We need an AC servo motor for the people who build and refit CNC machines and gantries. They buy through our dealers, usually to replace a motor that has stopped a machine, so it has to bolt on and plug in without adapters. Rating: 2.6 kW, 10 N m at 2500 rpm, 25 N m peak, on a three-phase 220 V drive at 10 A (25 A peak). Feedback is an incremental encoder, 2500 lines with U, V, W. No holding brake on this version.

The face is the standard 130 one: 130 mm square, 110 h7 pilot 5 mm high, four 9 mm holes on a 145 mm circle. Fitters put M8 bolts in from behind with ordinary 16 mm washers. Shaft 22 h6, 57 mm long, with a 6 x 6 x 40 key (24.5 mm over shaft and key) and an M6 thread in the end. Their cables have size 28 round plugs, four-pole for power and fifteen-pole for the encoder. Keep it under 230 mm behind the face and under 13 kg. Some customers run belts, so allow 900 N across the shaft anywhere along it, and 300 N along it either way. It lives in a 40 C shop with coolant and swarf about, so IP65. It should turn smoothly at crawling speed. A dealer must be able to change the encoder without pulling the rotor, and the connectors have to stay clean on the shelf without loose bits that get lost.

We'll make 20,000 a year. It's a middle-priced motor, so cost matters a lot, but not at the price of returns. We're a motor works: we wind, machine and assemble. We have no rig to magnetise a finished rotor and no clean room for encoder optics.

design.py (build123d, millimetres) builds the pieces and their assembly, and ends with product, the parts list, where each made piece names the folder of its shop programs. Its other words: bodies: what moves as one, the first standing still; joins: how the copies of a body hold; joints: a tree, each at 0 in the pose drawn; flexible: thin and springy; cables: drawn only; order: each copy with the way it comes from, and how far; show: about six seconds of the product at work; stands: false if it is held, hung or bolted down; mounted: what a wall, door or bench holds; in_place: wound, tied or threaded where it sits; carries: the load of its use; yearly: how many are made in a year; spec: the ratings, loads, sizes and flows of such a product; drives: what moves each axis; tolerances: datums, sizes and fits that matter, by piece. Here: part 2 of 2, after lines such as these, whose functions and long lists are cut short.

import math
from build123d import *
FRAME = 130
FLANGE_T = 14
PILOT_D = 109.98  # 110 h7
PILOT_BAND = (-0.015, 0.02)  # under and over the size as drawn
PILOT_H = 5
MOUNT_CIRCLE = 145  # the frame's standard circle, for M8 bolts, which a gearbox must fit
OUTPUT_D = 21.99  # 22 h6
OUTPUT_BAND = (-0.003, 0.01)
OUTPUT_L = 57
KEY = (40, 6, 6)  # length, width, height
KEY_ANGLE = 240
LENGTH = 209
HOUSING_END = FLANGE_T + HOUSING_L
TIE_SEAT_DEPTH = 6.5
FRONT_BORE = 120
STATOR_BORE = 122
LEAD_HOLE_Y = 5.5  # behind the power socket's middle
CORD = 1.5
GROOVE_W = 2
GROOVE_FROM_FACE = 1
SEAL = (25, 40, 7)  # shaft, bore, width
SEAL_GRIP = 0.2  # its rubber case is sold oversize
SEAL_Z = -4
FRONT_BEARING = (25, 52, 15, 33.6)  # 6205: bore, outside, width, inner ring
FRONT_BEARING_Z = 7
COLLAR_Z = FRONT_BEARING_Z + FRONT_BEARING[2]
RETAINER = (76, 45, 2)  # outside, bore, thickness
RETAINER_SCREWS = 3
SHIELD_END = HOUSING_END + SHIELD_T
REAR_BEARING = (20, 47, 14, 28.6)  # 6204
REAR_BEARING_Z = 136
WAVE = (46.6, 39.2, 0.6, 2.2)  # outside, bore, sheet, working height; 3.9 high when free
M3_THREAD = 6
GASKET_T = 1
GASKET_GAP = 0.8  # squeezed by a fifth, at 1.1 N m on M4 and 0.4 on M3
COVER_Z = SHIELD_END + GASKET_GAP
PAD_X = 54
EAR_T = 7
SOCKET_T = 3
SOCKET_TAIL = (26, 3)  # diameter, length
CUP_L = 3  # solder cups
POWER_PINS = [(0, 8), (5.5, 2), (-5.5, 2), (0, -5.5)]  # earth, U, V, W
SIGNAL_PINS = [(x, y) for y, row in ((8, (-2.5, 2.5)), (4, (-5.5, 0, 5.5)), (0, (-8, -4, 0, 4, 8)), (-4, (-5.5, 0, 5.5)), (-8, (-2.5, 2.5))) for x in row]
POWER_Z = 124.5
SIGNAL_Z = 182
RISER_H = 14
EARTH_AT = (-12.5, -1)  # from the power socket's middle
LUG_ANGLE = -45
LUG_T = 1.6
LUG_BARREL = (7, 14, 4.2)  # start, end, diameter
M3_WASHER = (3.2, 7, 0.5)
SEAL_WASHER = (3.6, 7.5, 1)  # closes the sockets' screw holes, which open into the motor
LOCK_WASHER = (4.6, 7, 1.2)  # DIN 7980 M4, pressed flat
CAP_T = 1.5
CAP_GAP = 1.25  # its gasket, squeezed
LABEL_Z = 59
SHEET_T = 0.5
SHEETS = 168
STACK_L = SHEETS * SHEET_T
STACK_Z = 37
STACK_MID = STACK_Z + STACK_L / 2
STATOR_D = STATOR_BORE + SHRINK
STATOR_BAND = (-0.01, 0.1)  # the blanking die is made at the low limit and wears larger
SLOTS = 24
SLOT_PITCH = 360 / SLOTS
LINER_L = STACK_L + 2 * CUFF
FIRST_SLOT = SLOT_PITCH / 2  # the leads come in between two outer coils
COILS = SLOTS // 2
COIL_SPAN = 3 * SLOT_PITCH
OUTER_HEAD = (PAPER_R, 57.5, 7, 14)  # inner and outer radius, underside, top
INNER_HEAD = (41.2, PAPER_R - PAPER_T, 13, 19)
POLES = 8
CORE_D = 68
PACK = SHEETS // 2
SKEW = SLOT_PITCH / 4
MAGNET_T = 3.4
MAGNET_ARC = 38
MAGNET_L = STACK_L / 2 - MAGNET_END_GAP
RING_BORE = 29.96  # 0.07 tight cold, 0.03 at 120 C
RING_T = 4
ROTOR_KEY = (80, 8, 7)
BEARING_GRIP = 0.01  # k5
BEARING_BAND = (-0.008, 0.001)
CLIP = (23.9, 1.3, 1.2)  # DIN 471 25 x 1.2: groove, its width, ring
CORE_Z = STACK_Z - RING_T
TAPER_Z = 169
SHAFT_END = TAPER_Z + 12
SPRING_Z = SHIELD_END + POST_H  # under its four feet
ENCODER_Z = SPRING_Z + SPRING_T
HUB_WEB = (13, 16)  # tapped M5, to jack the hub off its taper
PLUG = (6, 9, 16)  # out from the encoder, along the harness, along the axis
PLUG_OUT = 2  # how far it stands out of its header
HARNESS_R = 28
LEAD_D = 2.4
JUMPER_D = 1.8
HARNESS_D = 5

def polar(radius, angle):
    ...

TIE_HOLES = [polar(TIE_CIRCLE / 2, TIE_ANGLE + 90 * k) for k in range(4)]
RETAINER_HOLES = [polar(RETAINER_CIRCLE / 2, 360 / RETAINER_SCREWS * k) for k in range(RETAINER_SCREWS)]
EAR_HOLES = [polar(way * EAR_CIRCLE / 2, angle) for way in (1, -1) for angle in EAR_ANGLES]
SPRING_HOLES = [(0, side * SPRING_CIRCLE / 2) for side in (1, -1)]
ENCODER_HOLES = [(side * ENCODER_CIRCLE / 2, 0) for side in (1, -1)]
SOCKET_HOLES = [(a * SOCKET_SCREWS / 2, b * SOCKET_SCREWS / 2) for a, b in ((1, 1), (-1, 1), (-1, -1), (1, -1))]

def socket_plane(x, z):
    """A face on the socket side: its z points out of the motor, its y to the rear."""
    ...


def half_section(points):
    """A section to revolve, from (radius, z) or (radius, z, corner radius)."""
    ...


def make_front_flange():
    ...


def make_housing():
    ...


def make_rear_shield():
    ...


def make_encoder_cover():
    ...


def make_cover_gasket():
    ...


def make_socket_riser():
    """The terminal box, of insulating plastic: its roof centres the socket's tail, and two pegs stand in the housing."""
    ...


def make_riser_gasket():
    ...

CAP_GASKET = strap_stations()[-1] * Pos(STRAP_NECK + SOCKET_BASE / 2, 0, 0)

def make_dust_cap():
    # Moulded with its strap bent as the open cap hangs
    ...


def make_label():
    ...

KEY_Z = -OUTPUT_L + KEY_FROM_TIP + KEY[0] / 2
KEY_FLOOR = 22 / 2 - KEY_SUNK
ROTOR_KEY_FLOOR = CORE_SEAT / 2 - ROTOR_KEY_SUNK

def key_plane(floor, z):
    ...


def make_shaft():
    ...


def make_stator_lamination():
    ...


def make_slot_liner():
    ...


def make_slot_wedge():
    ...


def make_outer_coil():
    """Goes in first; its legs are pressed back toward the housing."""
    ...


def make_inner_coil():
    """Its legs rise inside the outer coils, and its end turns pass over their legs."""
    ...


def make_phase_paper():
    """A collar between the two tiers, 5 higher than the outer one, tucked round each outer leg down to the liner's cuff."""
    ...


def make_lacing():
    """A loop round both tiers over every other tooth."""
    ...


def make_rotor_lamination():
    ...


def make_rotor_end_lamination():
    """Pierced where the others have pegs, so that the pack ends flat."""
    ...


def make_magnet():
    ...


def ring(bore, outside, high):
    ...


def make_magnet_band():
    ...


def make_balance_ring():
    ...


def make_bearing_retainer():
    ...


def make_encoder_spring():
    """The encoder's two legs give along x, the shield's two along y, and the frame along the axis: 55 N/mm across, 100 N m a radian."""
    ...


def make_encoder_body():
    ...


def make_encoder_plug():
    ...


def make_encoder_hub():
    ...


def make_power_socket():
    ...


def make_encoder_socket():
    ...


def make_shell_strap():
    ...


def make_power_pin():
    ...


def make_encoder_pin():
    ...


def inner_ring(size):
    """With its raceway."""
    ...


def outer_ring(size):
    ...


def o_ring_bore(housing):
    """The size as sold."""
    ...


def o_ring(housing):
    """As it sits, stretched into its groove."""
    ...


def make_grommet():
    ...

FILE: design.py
def make_lock_washer():
    with BuildPart() as washer:
        add(ring(*LOCK_WASHER))
        with Locations(Location((LOCK_WASHER[1] / 2, 0, LOCK_WASHER[2] / 2), (30, 0, 0))):
            Box(LOCK_WASHER[1] / 2, 0.25, 4 * LOCK_WASHER[2], mode=Mode.SUBTRACT)
    return washer.part


def make_lip_seal():
    r, h, w = SEAL[0] / 2, (SEAL[1] + SEAL_GRIP - SEAL[0]) / 2, SEAL[2]
    case = [(0.93, 0), (1, 0.1), (1, 0.9), (0.93, 1), (0.76, 1), (0.72, 0.95), (0.72, 0.28)]
    lips = [(0.3, 0.28), (0.25, 0.42), (0.3, 0.56), (0.41, 0.62), (0.41, 0.72), (0.36, 0.88), (0.3, 0.95), (0.23, 0.95), (-0.02, 0.72), (0.205, 0.28), (0.2, 0.18), (0, 0.1), (0, 0.04), (0.22, 0),
            (0.42, 0), (0.46, 0.06), (0.68, 0.06), (0.72, 0)]
    with BuildPart() as seal:
        revolve(half_section([(r + a * h, b * w) for a, b in case] + [(r + a * w, b * w) for a, b in lips]), Axis.Z)
    return seal.part


def make_wave_washer():
    rise = (WAVE[3] - WAVE[2]) / 2
    edges = [Edge.make_spline([(*polar(d / 2, a), rise + rise * math.cos(math.radians(3 * a))) for a in range(0, 360, 10)], periodic=True) for d in WAVE[:2]]
    with BuildPart() as washer:
        extrude(Face.make_surface_from_curves(*edges), amount=WAVE[2], dir=(0, 0, 1))
    return washer.part


def make_circlip():
    inner, lug, back, gap, wide = CLIP[0] / 2, 4.4, 3, 4.2, 4
    across = (gap + wide) / 2
    with BuildPart() as clip:
        with BuildSketch():
            with Locations((0, 0.2 * back)):
                Circle(inner + 0.8 * back)
            with Locations((-across, -0.6 * inner), (across, -0.6 * inner)):
                Rectangle(wide, inner + lug, align=(Align.CENTER, Align.MAX))
            Circle(inner + lug, mode=Mode.INTERSECT)
            Circle(inner, mode=Mode.SUBTRACT)
            Rectangle(gap, inner + 2 * lug, align=(Align.CENTER, Align.MAX), mode=Mode.SUBTRACT)
            with Locations(*[(side * across, -math.sqrt((inner + lug - 2) ** 2 - across**2)) for side in (1, -1)]):
                Circle(1, mode=Mode.SUBTRACT)
        extrude(amount=CLIP[2])
    return clip.part


def parallel_key(size):
    with BuildPart() as key:
        with BuildSketch():
            SlotOverall(size[0], size[1])
        extrude(amount=size[2])
        chamfer(key.faces().sort_by(Axis.Z)[0].edges() + key.faces().sort_by(Axis.Z)[-1].edges(), 0.3)
    return key.part


def make_earth_lug():
    start, end, d = LUG_BARREL
    with BuildPart() as lug:
        with BuildSketch():
            Circle(4)
            Rectangle(start + 1, d - 1, align=(Align.MIN, Align.CENTER))
            Circle(4.3 / 2, mode=Mode.SUBTRACT)
        extrude(amount=LUG_T)
        with BuildSketch(Plane.YZ.offset(start)):
            with Locations((0, d / 2 + 0.1)):
                Circle(d / 2)
        extrude(amount=end - start)
    return lug.part


def shank(d, length):
    tip = 0.12 * d
    return [(0, -length), (d / 2 - tip, -length), (d / 2, tip - length), (d / 2, 0)]


def cap_screw(d, length):
    """ISO 4762."""
    head, key = {4: (7, 3), 6: (10, 5)}[d]
    with BuildPart() as screw:
        revolve(half_section([*shank(d, length), (head / 2, 0), (head / 2, 0.9 * d), (head / 2 - 0.1 * d, d), (0, d)]), Axis.Z)
        with BuildSketch(Plane.XY.offset(d)):
            RegularPolygon(key / 2, 6, major_radius=False)
        extrude(amount=-0.55 * d, mode=Mode.SUBTRACT)
    return screw.part


def pan_screw(d, length):
    """ISO 7045, cross recess."""
    head, high = {3: (5.6, 2.4), 4: (8, 3.1)}[d]
    with BuildPart() as screw:
        revolve(half_section([*shank(d, length), (head / 2, 0), (head / 2, high, 0.55 * high), (0, high)]), Axis.Z)
        with BuildSketch(Plane.XY.offset(high)):
            Rectangle(0.55 * head, 0.14 * head)
            Rectangle(0.14 * head, 0.55 * head)
        extrude(amount=-0.6 * high, mode=Mode.SUBTRACT)
    return screw.part


# Places. The motor lies on its side, the shaft toward -y and the sockets toward +x.
MOTOR = Location((0, 0, FRAME / 2), (-90, 0, 0))
ROTOR = MOTOR * Rot(0, 0, KEY_ANGLE)
FLIP = Rot(180, 0, 0)
STRIP = MOTOR * socket_plane(FRAME / 2, POWER_Z).location
POWER = STRIP * Pos(0, 0, GASKET_GAP + RISER_H + CAP_GAP)
SIGNAL = MOTOR * socket_plane(PAD_X + CAP_GAP, SIGNAL_Z).location
LUG = STRIP * Pos(*EARTH_AT) * Rot(0, 0, LUG_ANGLE)
GROOVE_Z = GROOVE_FROM_FACE + GROOVE_W / 2


def at(z, x=0, y=0):
    return MOTOR * Pos(x, y, z)


def on_rotor(z):
    return ROTOR * Pos(0, 0, z)


STATOR = at(STACK_MID) * Rot(0, 0, FIRST_SLOT)
PACKS = [on_rotor(STACK_Z), on_rotor(STACK_Z + STACK_L) * FLIP]  # the rear pack is turned over, which skews its magnets


def magnet_angle(row, pole):
    return pole * 360 / POLES + (-SKEW if row else SKEW)


def magnet_places(first):
    """Every other pole, in both rows."""
    return [on_rotor(STACK_MID + (row - 1) * MAGNET_L) * Rot(0, 0, magnet_angle(row, pole)) for row in (0, 1) for pole in range(first, POLES, 2)]


def coil_angle(k):
    """The even coils are the outer ones."""
    return k * 360 / COILS


if __name__ == "__main__":
    stator_sheet, rotor_sheet, end_sheet = make_stator_lamination(), make_rotor_lamination(), make_rotor_end_lamination()
    liner, wedge, outer_coil, inner_coil = make_slot_liner(), make_slot_wedge(), make_outer_coil(), make_inner_coil()
    magnet, balance_ring, lacing, cap = make_magnet(), make_balance_ring(), make_lacing(), make_dust_cap()
    power_pin, encoder_pin, paper = make_power_pin(), make_encoder_pin(), make_phase_paper()
    head_ends = [STATOR, STATOR * Rot(0, 0, COIL_SPAN) * FLIP]
    washer, seal_washer, lock_washer = ring(*M3_WASHER), ring(*SEAL_WASHER), make_lock_washer()
    tie_screw, m4x10, m4x16, m3x6, m3x10, m3x25 = cap_screw(6, 20), pan_screw(4, 10), pan_screw(4, 16), pan_screw(3, 6), pan_screw(3, 10), pan_screw(3, 25)
    assembly = Compound(children=[
        MOTOR * make_front_flange(),  # Front flange-1
        at(FLANGE_T) * make_housing(),  # Housing-1
        at(HOUSING_END) * make_rear_shield(),  # Rear shield-1
        at(COVER_Z) * make_encoder_cover(),  # Encoder cover-1
        at(SHIELD_END - (GASKET_T - GASKET_GAP) / 2) * make_cover_gasket(),  # Cover gasket-1
        *[at(TIE_SEAT_DEPTH, x, y) * FLIP * tie_screw for x, y in TIE_HOLES],  # Flange screw
        *[at(SHIELD_END - TIE_SEAT_DEPTH, x, y) * tie_screw for x, y in TIE_HOLES],  # Shield screw
        *[at(COVER_Z + EAR_T, x, y) * m4x16 for x, y in EAR_HOLES],  # Cover screw
        at(FLANGE_T + GROOVE_Z) * o_ring(FRONT_BORE),  # Front O-ring-1
        at(HOUSING_END - GROOVE_Z) * o_ring(STATOR_BORE),  # Rear O-ring-1
        at(SEAL_Z) * make_lip_seal(),  # Lip seal-1
        at(FRONT_BEARING_Z) * outer_ring(FRONT_BEARING),  # Front bearing outer ring-1
        on_rotor(FRONT_BEARING_Z) * inner_ring(FRONT_BEARING),  # Front bearing inner ring-1
        at(REAR_BEARING_Z) * outer_ring(REAR_BEARING),  # Rear bearing outer ring-1
        on_rotor(REAR_BEARING_Z) * inner_ring(REAR_BEARING),  # Rear bearing inner ring-1
        at(COLLAR_Z) * make_bearing_retainer(),  # Bearing retainer-1
        *[at(COLLAR_Z + RETAINER[2], x, y) * lock_washer for x, y in RETAINER_HOLES],  # Retainer lock washer
        *[at(COLLAR_Z + RETAINER[2] + LOCK_WASHER[2], x, y) * m4x10 for x, y in RETAINER_HOLES],  # Retainer screw
        at(REAR_BEARING_Z + REAR_BEARING[2]) * make_wave_washer(),  # Wave washer-1
        *[STATOR * Pos(0, 0, k * SHEET_T - STACK_L / 2) * stator_sheet for k in range(SHEETS)],  # Stator lamination
        *[STATOR * Rot(0, 0, k * SLOT_PITCH) * liner for k in range(SLOTS)],  # Slot liner
        *[STATOR * Rot(0, 0, k * SLOT_PITCH) * wedge for k in range(SLOTS)],  # Slot wedge
        *[STATOR * Rot(0, 0, coil_angle(k)) * outer_coil for k in range(0, COILS, 2)],  # Outer coil
        *[STATOR * Rot(0, 0, coil_angle(k)) * inner_coil for k in range(1, COILS, 2)],  # Inner coil
        *[end * paper for end in head_ends],  # Phase paper
        *[end * lacing for end in head_ends],  # Lacing
        ROTOR * make_shaft(),  # Shaft-1
        ROTOR * key_plane(KEY_FLOOR, KEY_Z).location * parallel_key(KEY),  # Output key-1
        ROTOR * key_plane(ROTOR_KEY_FLOOR, STACK_MID).location * parallel_key(ROTOR_KEY),  # Rotor key-1
        on_rotor(FRONT_BEARING_Z - CLIP[2]) * make_circlip(),  # Circlip-1
        *[on_rotor(z) * balance_ring for z in (CORE_Z, STACK_Z + STACK_L)],  # Balance ring
        *[pack * Pos(0, 0, k * SHEET_T) * rotor_sheet for pack in PACKS for k in range(PACK - 1)],  # Rotor lamination
        *[pack * Pos(0, 0, (PACK - 1) * SHEET_T) * end_sheet for pack in PACKS],  # Rotor end lamination
        *[place * magnet for place in magnet_places(0)],  # North magnet
        *[place * magnet for place in magnet_places(1)],  # South magnet
        on_rotor(STACK_MID - MAGNET_L) * make_magnet_band(),  # Magnet band-1
        at(SPRING_Z) * make_encoder_spring(),  # Encoder spring-1
        at(ENCODER_Z) * make_encoder_body(),  # Encoder body-1
        on_rotor(TAPER_Z) * make_encoder_hub(),  # Encoder hub-1
        on_rotor(TAPER_Z + HUB_WEB[1]) * lock_washer,  # Hub lock washer-1
        on_rotor(TAPER_Z + HUB_WEB[1] + LOCK_WASHER[2]) * cap_screw(4, 12),  # Hub screw-1
        at(SIGNAL_Z, -HARNESS_R, -PLUG_OUT) * make_encoder_plug(),  # Encoder plug-1
        *[at(SPRING_Z, x, y) * FLIP * m3x6 for x, y in ENCODER_HOLES],  # Encoder screw
        *[at(ENCODER_Z + M3_WASHER[2], x, y) * m3x6 for x, y in SPRING_HOLES],  # Spring screw
        *[at(ENCODER_Z, x, y) * washer for x, y in SPRING_HOLES],  # Spring screw washer
        STRIP * Pos(0, 0, (GASKET_GAP - GASKET_T) / 2) * make_riser_gasket(),  # Riser gasket-1
        STRIP * Pos(0, 0, GASKET_GAP) * make_socket_riser(),  # Socket riser-1
        LUG * make_earth_lug(),  # Earth lug-1
        LUG * Pos(0, 0, LUG_T) * lock_washer,  # Earth lock washer-1
        LUG * Pos(0, 0, LUG_T + LOCK_WASHER[2]) * pan_screw(4, 8),  # Earth screw-1
        STRIP * Pos(0, LEAD_HOLE_Y) * make_grommet(),  # Grommet-1
        *[socket * Pos(0, 0, -(CAP_T + CAP_GAP) / 2) * CAP_GASKET.inverse() * cap for socket in (POWER, SIGNAL)],  # Dust cap
        POWER * make_power_socket(),  # Power socket-1
        *[POWER * Pos(x, y) * power_pin for x, y in POWER_PINS],  # Power pin
        POWER * Pos(0, 0, -SOCKET_TAIL[1]) * make_shell_strap(),  # Shell strap-1
        SIGNAL * make_encoder_socket(),  # Encoder socket-1
        *[SIGNAL * Pos(x, y) * encoder_pin for x, y in SIGNAL_PINS],  # Encoder pin
        *[socket * Pos(x, y, SOCKET_T) * seal_washer for socket in (POWER, SIGNAL) for x, y in SOCKET_HOLES],  # Socket washer
        *[POWER * Pos(x, y, SOCKET_T + SEAL_WASHER[2]) * m3x25 for x, y in SOCKET_HOLES],  # Power socket screw
        *[SIGNAL * Pos(x, y, SOCKET_T + SEAL_WASHER[2]) * m3x10 for x, y in SOCKET_HOLES],  # Encoder socket screw
        MOTOR * socket_plane(FRAME / 2, LABEL_Z).location * make_label(),  # Label-1
    ])


def copies(name, count, first=1):
    return [f"{name}-{k}" for k in range(first, first + count)]


def spot(place, *point):
    return [round(v, 2) for v in (place * Pos(*point)).position]


def lead(d, finish, place, points, first=None, last=None):
    """A cable through points, heading at each from the one before to the one after; first and last are the headings that its terminals give it."""
    way = [Vector(spot(place, *p)) for p in points]
    heading = [(b - a).normalized() for a, b in zip(way[:1] + way[:-1], way[1:] + way[-1:])]
    heading[0], heading[-1] = first or heading[0], last or heading[-1]
    return {"d": d, "finish": finish, "through": [["frame", [round(v, 2) for v in p], [round(v, 3) for v in h]] for p, h in zip(way, heading)]}


def jumper(first, start, second, end):
    """A sleeved link that rises from one coil, crosses the phase paper and drops onto a coil of the other tier."""
    a, b = FIRST_SLOT + coil_angle(first) + start, FIRST_SLOT + coil_angle(second) + end
    way = JUMPER_OUT if first % 2 else JUMPER_IN
    return lead(JUMPER_D, "white fabric", at(STACK_Z + STACK_L), [(*polar(r, a + (b - a) * k / (len(way) - 1)), z) for k, (r, z) in enumerate(way)])


def band(d, z, size):
    """The limits of the round face of this diameter at z: a fit, or (under, over)."""
    return {"at": [0, -d / 2, z], "size": size}


def put(names, way, travel):
    return {"put": [names] if isinstance(names, str) else names, "from": way, "travel": travel}


def outward(angle=0):
    """The way out from the axis, so many degrees on from the keys."""
    x, y = polar(1, KEY_ANGLE + angle)
    return [round(x, 4), 0, round(-y, 4)]


FRONT, REAR, SIDE = [0, -1, 0], [0, 1, 0], [1, 0, 0]
STATOR_SHEETS = copies("Stator lamination", SHEETS)
PACK_SHEETS = [[*copies("Rotor lamination", PACK - 1, 1 + row * (PACK - 1)), f"Rotor end lamination-{row + 1}"] for row in (0, 1)]
ROTOR_SHEETS = PACK_SHEETS[0] + PACK_SHEETS[1]
MAGNETS = {f"{('North', 'South')[pole % 2]} magnet-{(row * POLES + pole) // 2 + 1}": (row, pole) for row in (0, 1) for pole in range(POLES)}
WINDING = [f"{('Outer', 'Inner')[k % 2]} coil-{k // 2 + 1}" for k in range(COILS)]
WEDGES = [[f"Slot wedge-{(2 * k + step) % SLOTS + 1}" for step in (0, 3)] for k in range(COILS)]
# Radius and height of the links between coils, toward the inner tier and toward the outer
JUMPER_IN = [(54.5, OUTER_HEAD[3]), (55, 18.6), (54, 20.6), (52, 21), (50, 21.1), (48.4, 21), (47.5, INNER_HEAD[3])]
JUMPER_OUT = [(45.5, INNER_HEAD[3]), (45.3, 21), (45.5, 21.1), (48, 21.1), (51, 21), (52.5, 19.2), (53, OUTER_HEAD[3])]
MAGNET = f"arc magnet NdFeB N38SH, R{CORE_D // 2} x {MAGNET_T} x {MAGNET_L}, {MAGNET_ARC} degrees"
WIRE = {"bought": "enamelled copper wire 0.9 mm, class F, 23 turns of two", "material": "copper", "finish": "copper", "grams": 83}
ENCODER = "incremental encoder 48 mm, 2500 lines with U V W, 5 V 0.2 A, line driver, 9 mm taper hub with flats"
POWER_SOCKET = "round socket YD28, 4 pins, square base, 500 V 25 A, earth pin strapped to the shell"
SIGNAL_SOCKET = "round socket YD28, 15 pins, square base, 250 V 5 A"
BLACK = "#2b2b2e paint"
LOCK = {"bought": "spring lock washer M4, DIN 7980, square section, 4.1 x 7 x 1.2", "material": "zinc steel", "finish": "zinc steel", "grams": 0.19}
CUP_Z = -SOCKET_TAIL[1] - CUP_L
CUPS = [(x, y, CUP_Z) for x, y in POWER_PINS]
INWARD = -Plane(POWER).z_dir
LUG_END = spot(POWER.inverse() * LUG, LUG_BARREL[1], 0, LUG_BARREL[2] / 2 + 0.1)
# Ways of the power leads from the socket's base: round to the lug, and out between two outer coils to the last three coils
EARTH_WAY = [(1.5, 7, -10.8), (5.2, 4.4, -13.2), (10.3, 0, -12.4), (11.4, -5.7, -11.7), (8.7, -11.2, -12.6), (3, -13.3, -13.7)]
PHASE_WAYS = {
    "red": [(4.3, 2, -10.9), (2.3, 3.6, -16.2), (1.7, 7.9, -23.4), (1.5, 12.8, -28.4), (4.7, 18.6, -31.3), (9.4, 20.3, -34.3), (14.4, 18.2, -37.8), (18.5, 15.5, -39)],
    "yellow": [(-4, 2.7, -11.8), (-2.2, 3.4, -16.6), (-1.2, 5.2, -24), (-1.3, 11.4, -28.8), (-6.1, 17.7, -30.8), (-14, 20.5, -36.5), (-21.7, 19.4, -41.1), (-26.5, 15.5, -44)],
    "blue": [(0, -3.3, -11.3), (0, 4.4, -15.6), (-0.5, 7.8, -20.2), (-1.9, 11, -25.2), (-5.2, 14.7, -27.8), (-10.5, 16.5, -28.1), (-16.3, 14.9, -28.3), (-22, 10.5, -31.5)],
}

product = {
    "name": "AC servo motor",
    "yearly": 20000,
    "pieces": {
        "Front flange": {"folder": "front_flange", "material": "aluminium A356", "finish": "aluminium", "inside": BLACK},
        "Housing": {"folder": "housing", "material": "aluminium 6063-T6", "finish": "#222225 anodised"},
        "Rear shield": {"folder": "rear_shield", "material": "aluminium A380", "finish": BLACK},
        "Encoder cover": {"folder": "encoder_cover", "material": "aluminium A380", "finish": BLACK},
        "Socket riser": {"folder": "socket_riser", "material": "PBT-GF30 V0", "finish": "#2b2b2e plastic"},
        "Shaft": {"folder": "shaft", "material": "steel C45", "finish": "bright steel"},
        "Stator lamination": {"folder": "stator_lamination", "material": "electrical steel M400-50A", "finish": "steel"},
        "Rotor lamination": {"folder": "rotor_lamination", "material": "electrical steel M400-50A", "finish": "steel"},
        "Rotor end lamination": {"folder": "rotor_end_lamination", "material": "electrical steel M400-50A", "finish": "steel"},
        "Balance ring": {"folder": "balance_ring", "material": "aluminium 6061-T6", "finish": "aluminium"},
        "Bearing retainer": {"folder": "bearing_retainer", "material": "steel C45", "finish": "zinc steel"},
        # A torque arm: it sits without preload, and gives to end float and run-out
        "Encoder spring": {"folder": "encoder_spring", "material": "stainless spring steel 301", "finish": "stainless steel", "flexible": True},
        "Slot liner": {"folder": "slot_liner", "material": "PET", "finish": "white plastic", "flexible": True},
        "Slot wedge": {"folder": "slot_wedge", "material": "PET", "finish": "white plastic", "flexible": True},
        "Cover gasket": {"folder": "cover_gasket", "material": "rubber NBR", "finish": "black rubber"},
        "Riser gasket": {"folder": "riser_gasket", "material": "rubber NBR", "finish": "black rubber"},
        "Dust cap": {"folder": "dust_cap", "material": "rubber NBR", "finish": "black rubber"},
        "Label": {"folder": "label", "material": "PET", "finish": "white plastic"},
        "Outer coil": WIRE,
        "Inner coil": WIRE,
        "Phase paper": {"bought": "aramid insulating paper 0.25 mm, cut from 20 mm crepe tape", "material": "card", "finish": "#e8dcb5 plastic", "grams": 1.5, "flexible": True},
        "Lacing": {"bought": "polyester lacing cord 0.8 mm", "material": "fabric", "finish": "white fabric", "grams": 2},
        "North magnet": {"bought": f"{MAGNET}, magnetised north outward, marked", "material": "neodymium", "finish": "nickel", "grams": 22},
        "South magnet": {"bought": f"{MAGNET}, magnetised south outward", "material": "neodymium", "finish": "nickel", "grams": 22},
        "Magnet band": {"bought": "glass-fibre banding tape 0.3 mm, epoxy", "material": "glass fibre", "finish": "#b9b27a plastic", "grams": 11},
        "Front bearing outer ring": {"bought": "BEARING 6205"},
        "Front bearing inner ring": {"bought": "BEARING 6205"},
        "Rear bearing outer ring": {"bought": "BEARING 6204"},
        "Rear bearing inner ring": {"bought": "BEARING 6204"},
        "Lip seal": {"bought": "rotary shaft seal 25 x 40 x 7, type AS, nbr", "material": "rubber", "finish": "black rubber", "grams": 11.8},
        "Front O-ring": {"bought": f"ORING {o_ring_bore(FRONT_BORE)}x{CORD}"},
        "Rear O-ring": {"bought": f"ORING {o_ring_bore(STATOR_BORE)}x{CORD}"},
        "Wave washer": {"bought": "wave spring washer for bearing 6204, 46.6 x 39.2 x 0.6, 90 N", "material": "spring steel", "finish": "bright steel", "grams": 2.3, "flexible": True},
        "Circlip": {"bought": "shaft circlip DIN 471 25 x 1.2, groove 23.9 x 1.3", "material": "spring steel", "finish": "blackened spring steel", "grams": 1.8, "flexible": True},
        "Output key": {"bought": "parallel key DIN6885 A 6 x 6 x 40, steel C45", "material": "steel C45", "finish": "bright steel", "grams": 11},
        "Rotor key": {"bought": "parallel key DIN6885 A 8 x 7 x 80, steel C45", "material": "steel C45", "finish": "bright steel", "grams": 34},
        "Encoder body": {"bought": ENCODER, "material": "aluminium", "finish": "dark grey plastic", "grams": 125,
                         "threads": [{"male": False, "d": 3, "pitch": 0.5, "from": [x, y, 0], "to": [x, y, M3_THREAD + 1]} for x, y in ENCODER_HOLES]},
        "Encoder hub": {"bought": ENCODER, "material": "stainless steel", "finish": "bright steel", "grams": 25},
        "Encoder plug": {"bought": "keyed crimp plug, 15 ways", "material": "PA6", "finish": "white plastic", "grams": 2},
        "Power socket": {"bought": POWER_SOCKET, "material": "zinc", "finish": "black paint", "grams": 55},
        "Power pin": {"bought": POWER_SOCKET, "material": "brass", "finish": "silver", "grams": 1.3},
        "Shell strap": {"bought": POWER_SOCKET, "material": "brass", "finish": "silver", "grams": 0.1},
        "Encoder socket": {"bought": SIGNAL_SOCKET, "material": "zinc", "finish": "black paint", "grams": 55},
        "Encoder pin": {"bought": SIGNAL_SOCKET, "material": "brass", "finish": "silver", "grams": 0.3},
        "Earth lug": {"bought": "bare ring terminal 2.5 mm2, M4", "material": "copper, tinned", "finish": "tin", "grams": 1.2},
        "Grommet": {"bought": "silicone push-in grommet for a 14 mm hole, 14 x 10, 4 mm panel, 180 C", "material": "silicone", "finish": "black rubber", "grams": 1},
        # Every screw without a lock washer goes in with medium thread locker, which no join names
        "Flange screw": {"bought": "ISO4762 M6x20", "finish": "blackened steel"},
        "Shield screw": {"bought": "ISO4762 M6x20", "finish": "blackened steel"},
        "Hub screw": {"bought": "ISO4762 M4x12"},
        "Cover screw": {"bought": "ISO7045 M4x16", "finish": "zinc steel"},
        "Retainer screw": {"bought": "ISO7045 M4x10"},
        "Earth screw": {"bought": "ISO7045 M4x8"},
        "Encoder screw": {"bought": "ISO7045 M3x6"},
        "Spring screw": {"bought": "ISO7045 M3x6"},
        "Power socket screw": {"bought": "ISO7045 M3x25", "finish": "zinc steel"},
        "Encoder socket screw": {"bought": "ISO7045 M3x10", "finish": "zinc steel"},
        "Spring screw washer": {"bought": "ISO7089 M3"},
        "Socket washer": {"bought": "bonded seal M3, 3.6 x 7.5 x 1, nitrile", "material": "zinc steel", "finish": "zinc steel", "grams": 0.2},
        "Retainer lock washer": LOCK,
        "Hub lock washer": LOCK,
        "Earth lock washer": LOCK,
    },
    "bodies": {
        "frame": ["Front flange-1"],
        "rotor": ["Shaft-1", "Output key-1", "Rotor key-1", "Circlip-1", "Front bearing inner ring-1", "Rear bearing inner ring-1", "Magnet band-1",
                  "Encoder hub-1", "Hub lock washer-1", "Hub screw-1", *copies("Balance ring", 2), *ROTOR_SHEETS, *MAGNETS],
    },
    "joins": [
        *[[a, b, "weld"] for a, b in zip(STATOR_SHEETS, STATOR_SHEETS[1:])],  # TIG seams along the grooves in the rim; their beads are left out
        *[[sheet, "Housing-1", "press"] for sheet in STATOR_SHEETS],
        # Varnish bonds the whole winding, and the lacing ties all twelve coils; one neighbour is named for each
        *[[liner, STATOR_SHEETS[0], "glue"] for liner in copies("Slot liner", SLOTS)],
        *[[wedge, coil, "glue"] for coil, pair in zip(WINDING, WEDGES) for wedge in pair],
        *[[coil, f"Slot liner-{2 * k + 1}", "glue"] for k, coil in enumerate(WINDING)],
        *[[paper, WINDING[0], "glue"] for paper in copies("Phase paper", 2)],
        *[[lacing, WINDING[1], "tie"] for lacing in copies("Lacing", 2)],
        *[[a, b, "press"] for pack in PACK_SHEETS for a, b in zip(pack, pack[1:])],  # peg in pit
        *[[part, "Shaft-1", "press"] for part in (*copies("Balance ring", 2), "Front bearing inner ring-1", "Rear bearing inner ring-1", "Output key-1", "Rotor key-1")],
        *[[sheet, "Shaft-1", "glue"] for sheet in ROTOR_SHEETS],  # retaining compound
        # Each magnet is glued to half the stack, and the band to every magnet; one neighbour is named for each
        *[[magnet, PACK_SHEETS[row][-1], "glue"] for magnet, (row, _) in MAGNETS.items()],
        ["Magnet band-1", "North magnet-1", "glue"],
        ["Circlip-1", "Shaft-1", "snap"],
        ["Shell strap-1", "Power pin-1", "solder"],
        ["Lip seal-1", "Front flange-1", "press"],
        ["Encoder plug-1", "Encoder body-1", "press"],  # held by the friction lock of its header
        ["Label-1", "Housing-1", "glue"],
    ],
    "joints": [{"name": "shaft", "type": "hinge", "on": "frame", "moves": "rotor", "at": spot(MOTOR, 0, 0, FRONT_BEARING_Z), "axis": FRONT}],
    "drives": [{"joint": "shaft", "by": [WINDING[0], "North magnet-1"], "rated": 10, "peak": 25, "speed": 18000, "brake": False}],
    # Supply, from the drive in its own cabinet, which also has the fuses, the overload trip and the stop circuit (enable off, mains contactor open):
    #   3 x 220 V, 10 A, 25 A peak: power pins 2, 3, 4, by 1.5 mm2 leads to U, V, W; four coils in series a phase, in star
    #   earth: power pin 1, by its strap to the socket's shell, and by a 1.5 mm2 lead to the lug, on a face of the housing that is masked from the anodising
    #   5 V, 0.2 A: encoder pins 2 and 3; A, B, Z, U, V, W return in pairs on 4 to 15, the shield on 1; all in the harness
    #   there is no brake, fan or temperature sensor
    "cables": [
        # Only the earth lead has a loop, so that it is the last to take a strain; the phase leads run straight from their cups through the grommet
        lead(LEAD_D, "green rubber", POWER, [CUPS[0], *EARTH_WAY, LUG_END], INWARD, -Plane(LUG).x_dir),
        *[lead(LEAD_D, f"{colour} rubber", POWER, [cup, *way], INWARD) for cup, (colour, way) in zip(CUPS[1:], PHASE_WAYS.items())],
        *[jumper(k, COIL_SPAN, k + 3, 0) for k in range(COILS - 3)],
        *[jumper(k, 0, k + 1, 0) for k in range(2)],  # the star point
        lead(HARNESS_D, "black rubber", MOTOR, [(-HARNESS_R, -PLUG_OUT - PLUG[1] / 2, SIGNAL_Z), *[(*polar(HARNESS_R + 1, a), SIGNAL_Z) for a in (215, 245, 275, 305)],
                                                (32, -11.5, SIGNAL_Z), (41, -4, SIGNAL_Z), (PAD_X + CAP_GAP + CUP_Z, 0, SIGNAL_Z)]),
    ],
    "order": [
        # The sheets leave the die as a column, which is dropped on an arbor, made up to height within one sheet, pressed and welded
        {"group": "core", "steps": [{"put": STATOR_SHEETS[:1]}, *[put(sheet, REAR, 5) for sheet in STATOR_SHEETS[1:]]]},
        {"group": "stator", "steps": [
            {"put": ["@core"]},
            put(copies("Slot liner", SLOTS), REAR, LINER_L),
            # The coils are wound on a former and drawn in through the slots' mouths, their wedges behind them; then the heads are pressed to shape
            *[{"put": [coil], "in_place": "wound"} for coil in WINDING[::2]],
            put(sum(WEDGES[::2], []), REAR, 110),
            put("Phase paper-1", REAR, 20),
            put("Phase paper-2", FRONT, 20),
            *[{"put": [coil], "in_place": "wound"} for coil in WINDING[1::2]],
            put(sum(WEDGES[1::2], []), REAR, 110),
            {"put": copies("Lacing", 2), "in_place": "tied"},
        ]},
        # At 180 C the housing has 0.25 of play; the stator drops to the step, its winding's ends at the hole
        {"group": "housing", "steps": [
            {"put": ["Housing-1"]},
            put("@stator", REAR, 135),
            put("Grommet-1", SIDE, 12),
            # The socket is soldered to its four leads on the bench, and gaskets and riser are slipped over them
            put("Earth lug-1", SIDE, 10),
            put("Earth lock washer-1", SIDE, 10),
            put("Earth screw-1", SIDE, 15),
            put("Riser gasket-1", SIDE, 10),
            put("Socket riser-1", SIDE, 10),
            put("Dust cap-1", SIDE, 45),
            put(["Power socket-1", "Shell strap-1", *copies("Power pin", len(POWER_PINS))], SIDE, 15),
            put(copies("Socket washer", 4), SIDE, 20),
            # From the open rear the phase leads are then crimped to the winding's ends, sleeved and tied down; the splices are left out
            put(copies("Power socket screw", 4), SIDE, 40),
        ]},
        # The die stacks and locks each rotor pack as it blanks the sheets
        *[{"group": f"{name} pack", "steps": [{"put": pack[:1]}, *[put(sheet, way, 2) for sheet in pack[1:]]]} for name, pack, way in zip(("front", "rear"), PACK_SHEETS, (REAR, FRONT))],
        {"group": "rotor", "steps": [
            {"put": ["Shaft-1"]},
            put("Balance ring-1", REAR, 155),
            put("Rotor key-1", outward(), 20),
            put("@front pack", REAR, SHAFT_END - STACK_Z + 2),
            put("@rear pack", REAR, SHAFT_END - STACK_MID + 2),
            put("Balance ring-2", REAR, 65),
            # North and south in turn; a field probe checks the eight poles before banding
            *[put(magnet, outward(magnet_angle(*place)), 15) for magnet, place in MAGNETS.items()],
            {"put": ["Magnet band-1"], "in_place": "wound"},
            put(["Rear bearing inner ring-1", "Rear bearing outer ring-1"], REAR, 50),
        ]},

        {"group": "rear", "steps": [{"put": ["Rear shield-1"]}, put("Rear O-ring-1", FRONT, 15), put("Wave washer-1", FRONT, 20)]},
        {"group": "encoder", "steps": [
            {"put": ["Encoder body-1", "Encoder hub-1"]}, put("Encoder spring-1", FRONT, 10), put(copies("Encoder screw", 2), FRONT, 10),
        ]},
        # The harness is soldered to its socket on the bench, and its plug is passed through the socket's hole
        {"group": "cover", "steps": [
            {"put": ["Encoder cover-1"]},
            put("Dust cap-2", SIDE, 40),
            put(["Encoder socket-1", *copies("Encoder pin", len(SIGNAL_PINS))], SIDE, 15),
            put(copies("Socket washer", 4, 5), SIDE, 20),
            put(copies("Encoder socket screw", 4), SIDE, 25),
        ]},
        {"put": ["Front flange-1"]},
        put(["Front bearing outer ring-1", "Front bearing inner ring-1"], REAR, 20),
        put("Bearing retainer-1", REAR, 10),
        put(copies("Retainer lock washer", RETAINER_SCREWS), REAR, 10),
        put(copies("Retainer screw", RETAINER_SCREWS), REAR, 15),
        put("Front O-ring-1", REAR, 15),
        put("@rotor", REAR, 90),
        put("Circlip-1", FRONT, 70),
        put("Lip seal-1", FRONT, 65),
        # The magnets pull sideways: the shaft stands between its two centres, the housing comes down on a slide,
        # and a 0.6 polyester sleeve in the air gap guards the band until the flange screws are tight
        put("@housing", REAR, 175),
        put(copies("Flange screw", 4), FRONT, 30),
        put("@rear", REAR, 50),
        put(copies("Shield screw", 4), REAR, 30),
        put("@encoder", REAR, 25),
        put(copies("Spring screw washer", 2), REAR, 35),
        put(copies("Spring screw", 2), REAR, 40),
        # Timing: 5 A into U and out of V and W holds the rotor on a pole, and the loose hub is turned by its flats until the encoder gives Z and the edge of U.
        # The hub screw then draws it onto the taper, and the spring's slots trim what is left against the back EMF.
        put("Hub lock washer-1", REAR, 25),
        put("Hub screw-1", REAR, 35),
        put("Cover gasket-1", REAR, 40),
        put("Encoder plug-1", [0, 0, 1], 15),
        put("@cover", REAR, 40),
        put(copies("Cover screw", 4), REAR, 60),
        put("Output key-1", outward(), 15),
        put("Label-1", SIDE, 10),
    ],
    "show": [{"move": {"shaft": 90}, "seconds": 1}, {"move": {"shaft": -90}, "seconds": 1}, {"move": {"shaft": 1080}, "seconds": 2.5, "steady": True}, {"move": {"shaft": 720}, "seconds": 1.5}],
    "stands": False,
    "mounted": ["Front flange-1"],
    "carries": [{"on": ["Shaft-1"], "newtons": 900}],
    # The shrink fits, which must stay tight when hot, the bearings' seats, and the two faces that a gearbox fits
    "tolerances": {
        "Stator lamination": {"features": [band(STATOR_D, SHEET_T / 2, STATOR_BAND)]},
        "Housing": {"features": [band(STATOR_BORE, STACK_MID - FLANGE_T, "H7")]},
        "Balance ring": {"features": [band(RING_BORE, RING_T / 2, "JS7")]},
        "Shaft": {"features": [band(OUTPUT_D, KEY_Z, OUTPUT_BAND),
                               *[band(size[0] + BEARING_GRIP, z + size[2] / 2, BEARING_BAND) for size, z in ((FRONT_BEARING, FRONT_BEARING_Z), (REAR_BEARING, REAR_BEARING_Z))]]},
        "Front flange": {"features": [band(PILOT_D, -PILOT_H / 2, PILOT_BAND)]},
    },
    "spec": {
        "grams": 11500,
        "size": [None, LENGTH + OUTPUT_L, None], "volts": 220, "watts": 2600, "ip": 65,
        "mates": [["Front flange-1", f"PCD {MOUNT_CIRCLE}"], ["Shaft-1", "M6"]],
        "loads": [{"joint": "shaft", "newton_metres": 25}, {"on": "Shaft-1", "newtons": 300, "way": REAR, "at": spot(MOTOR, 0, 0, -OUTPUT_L)}],
    },
}
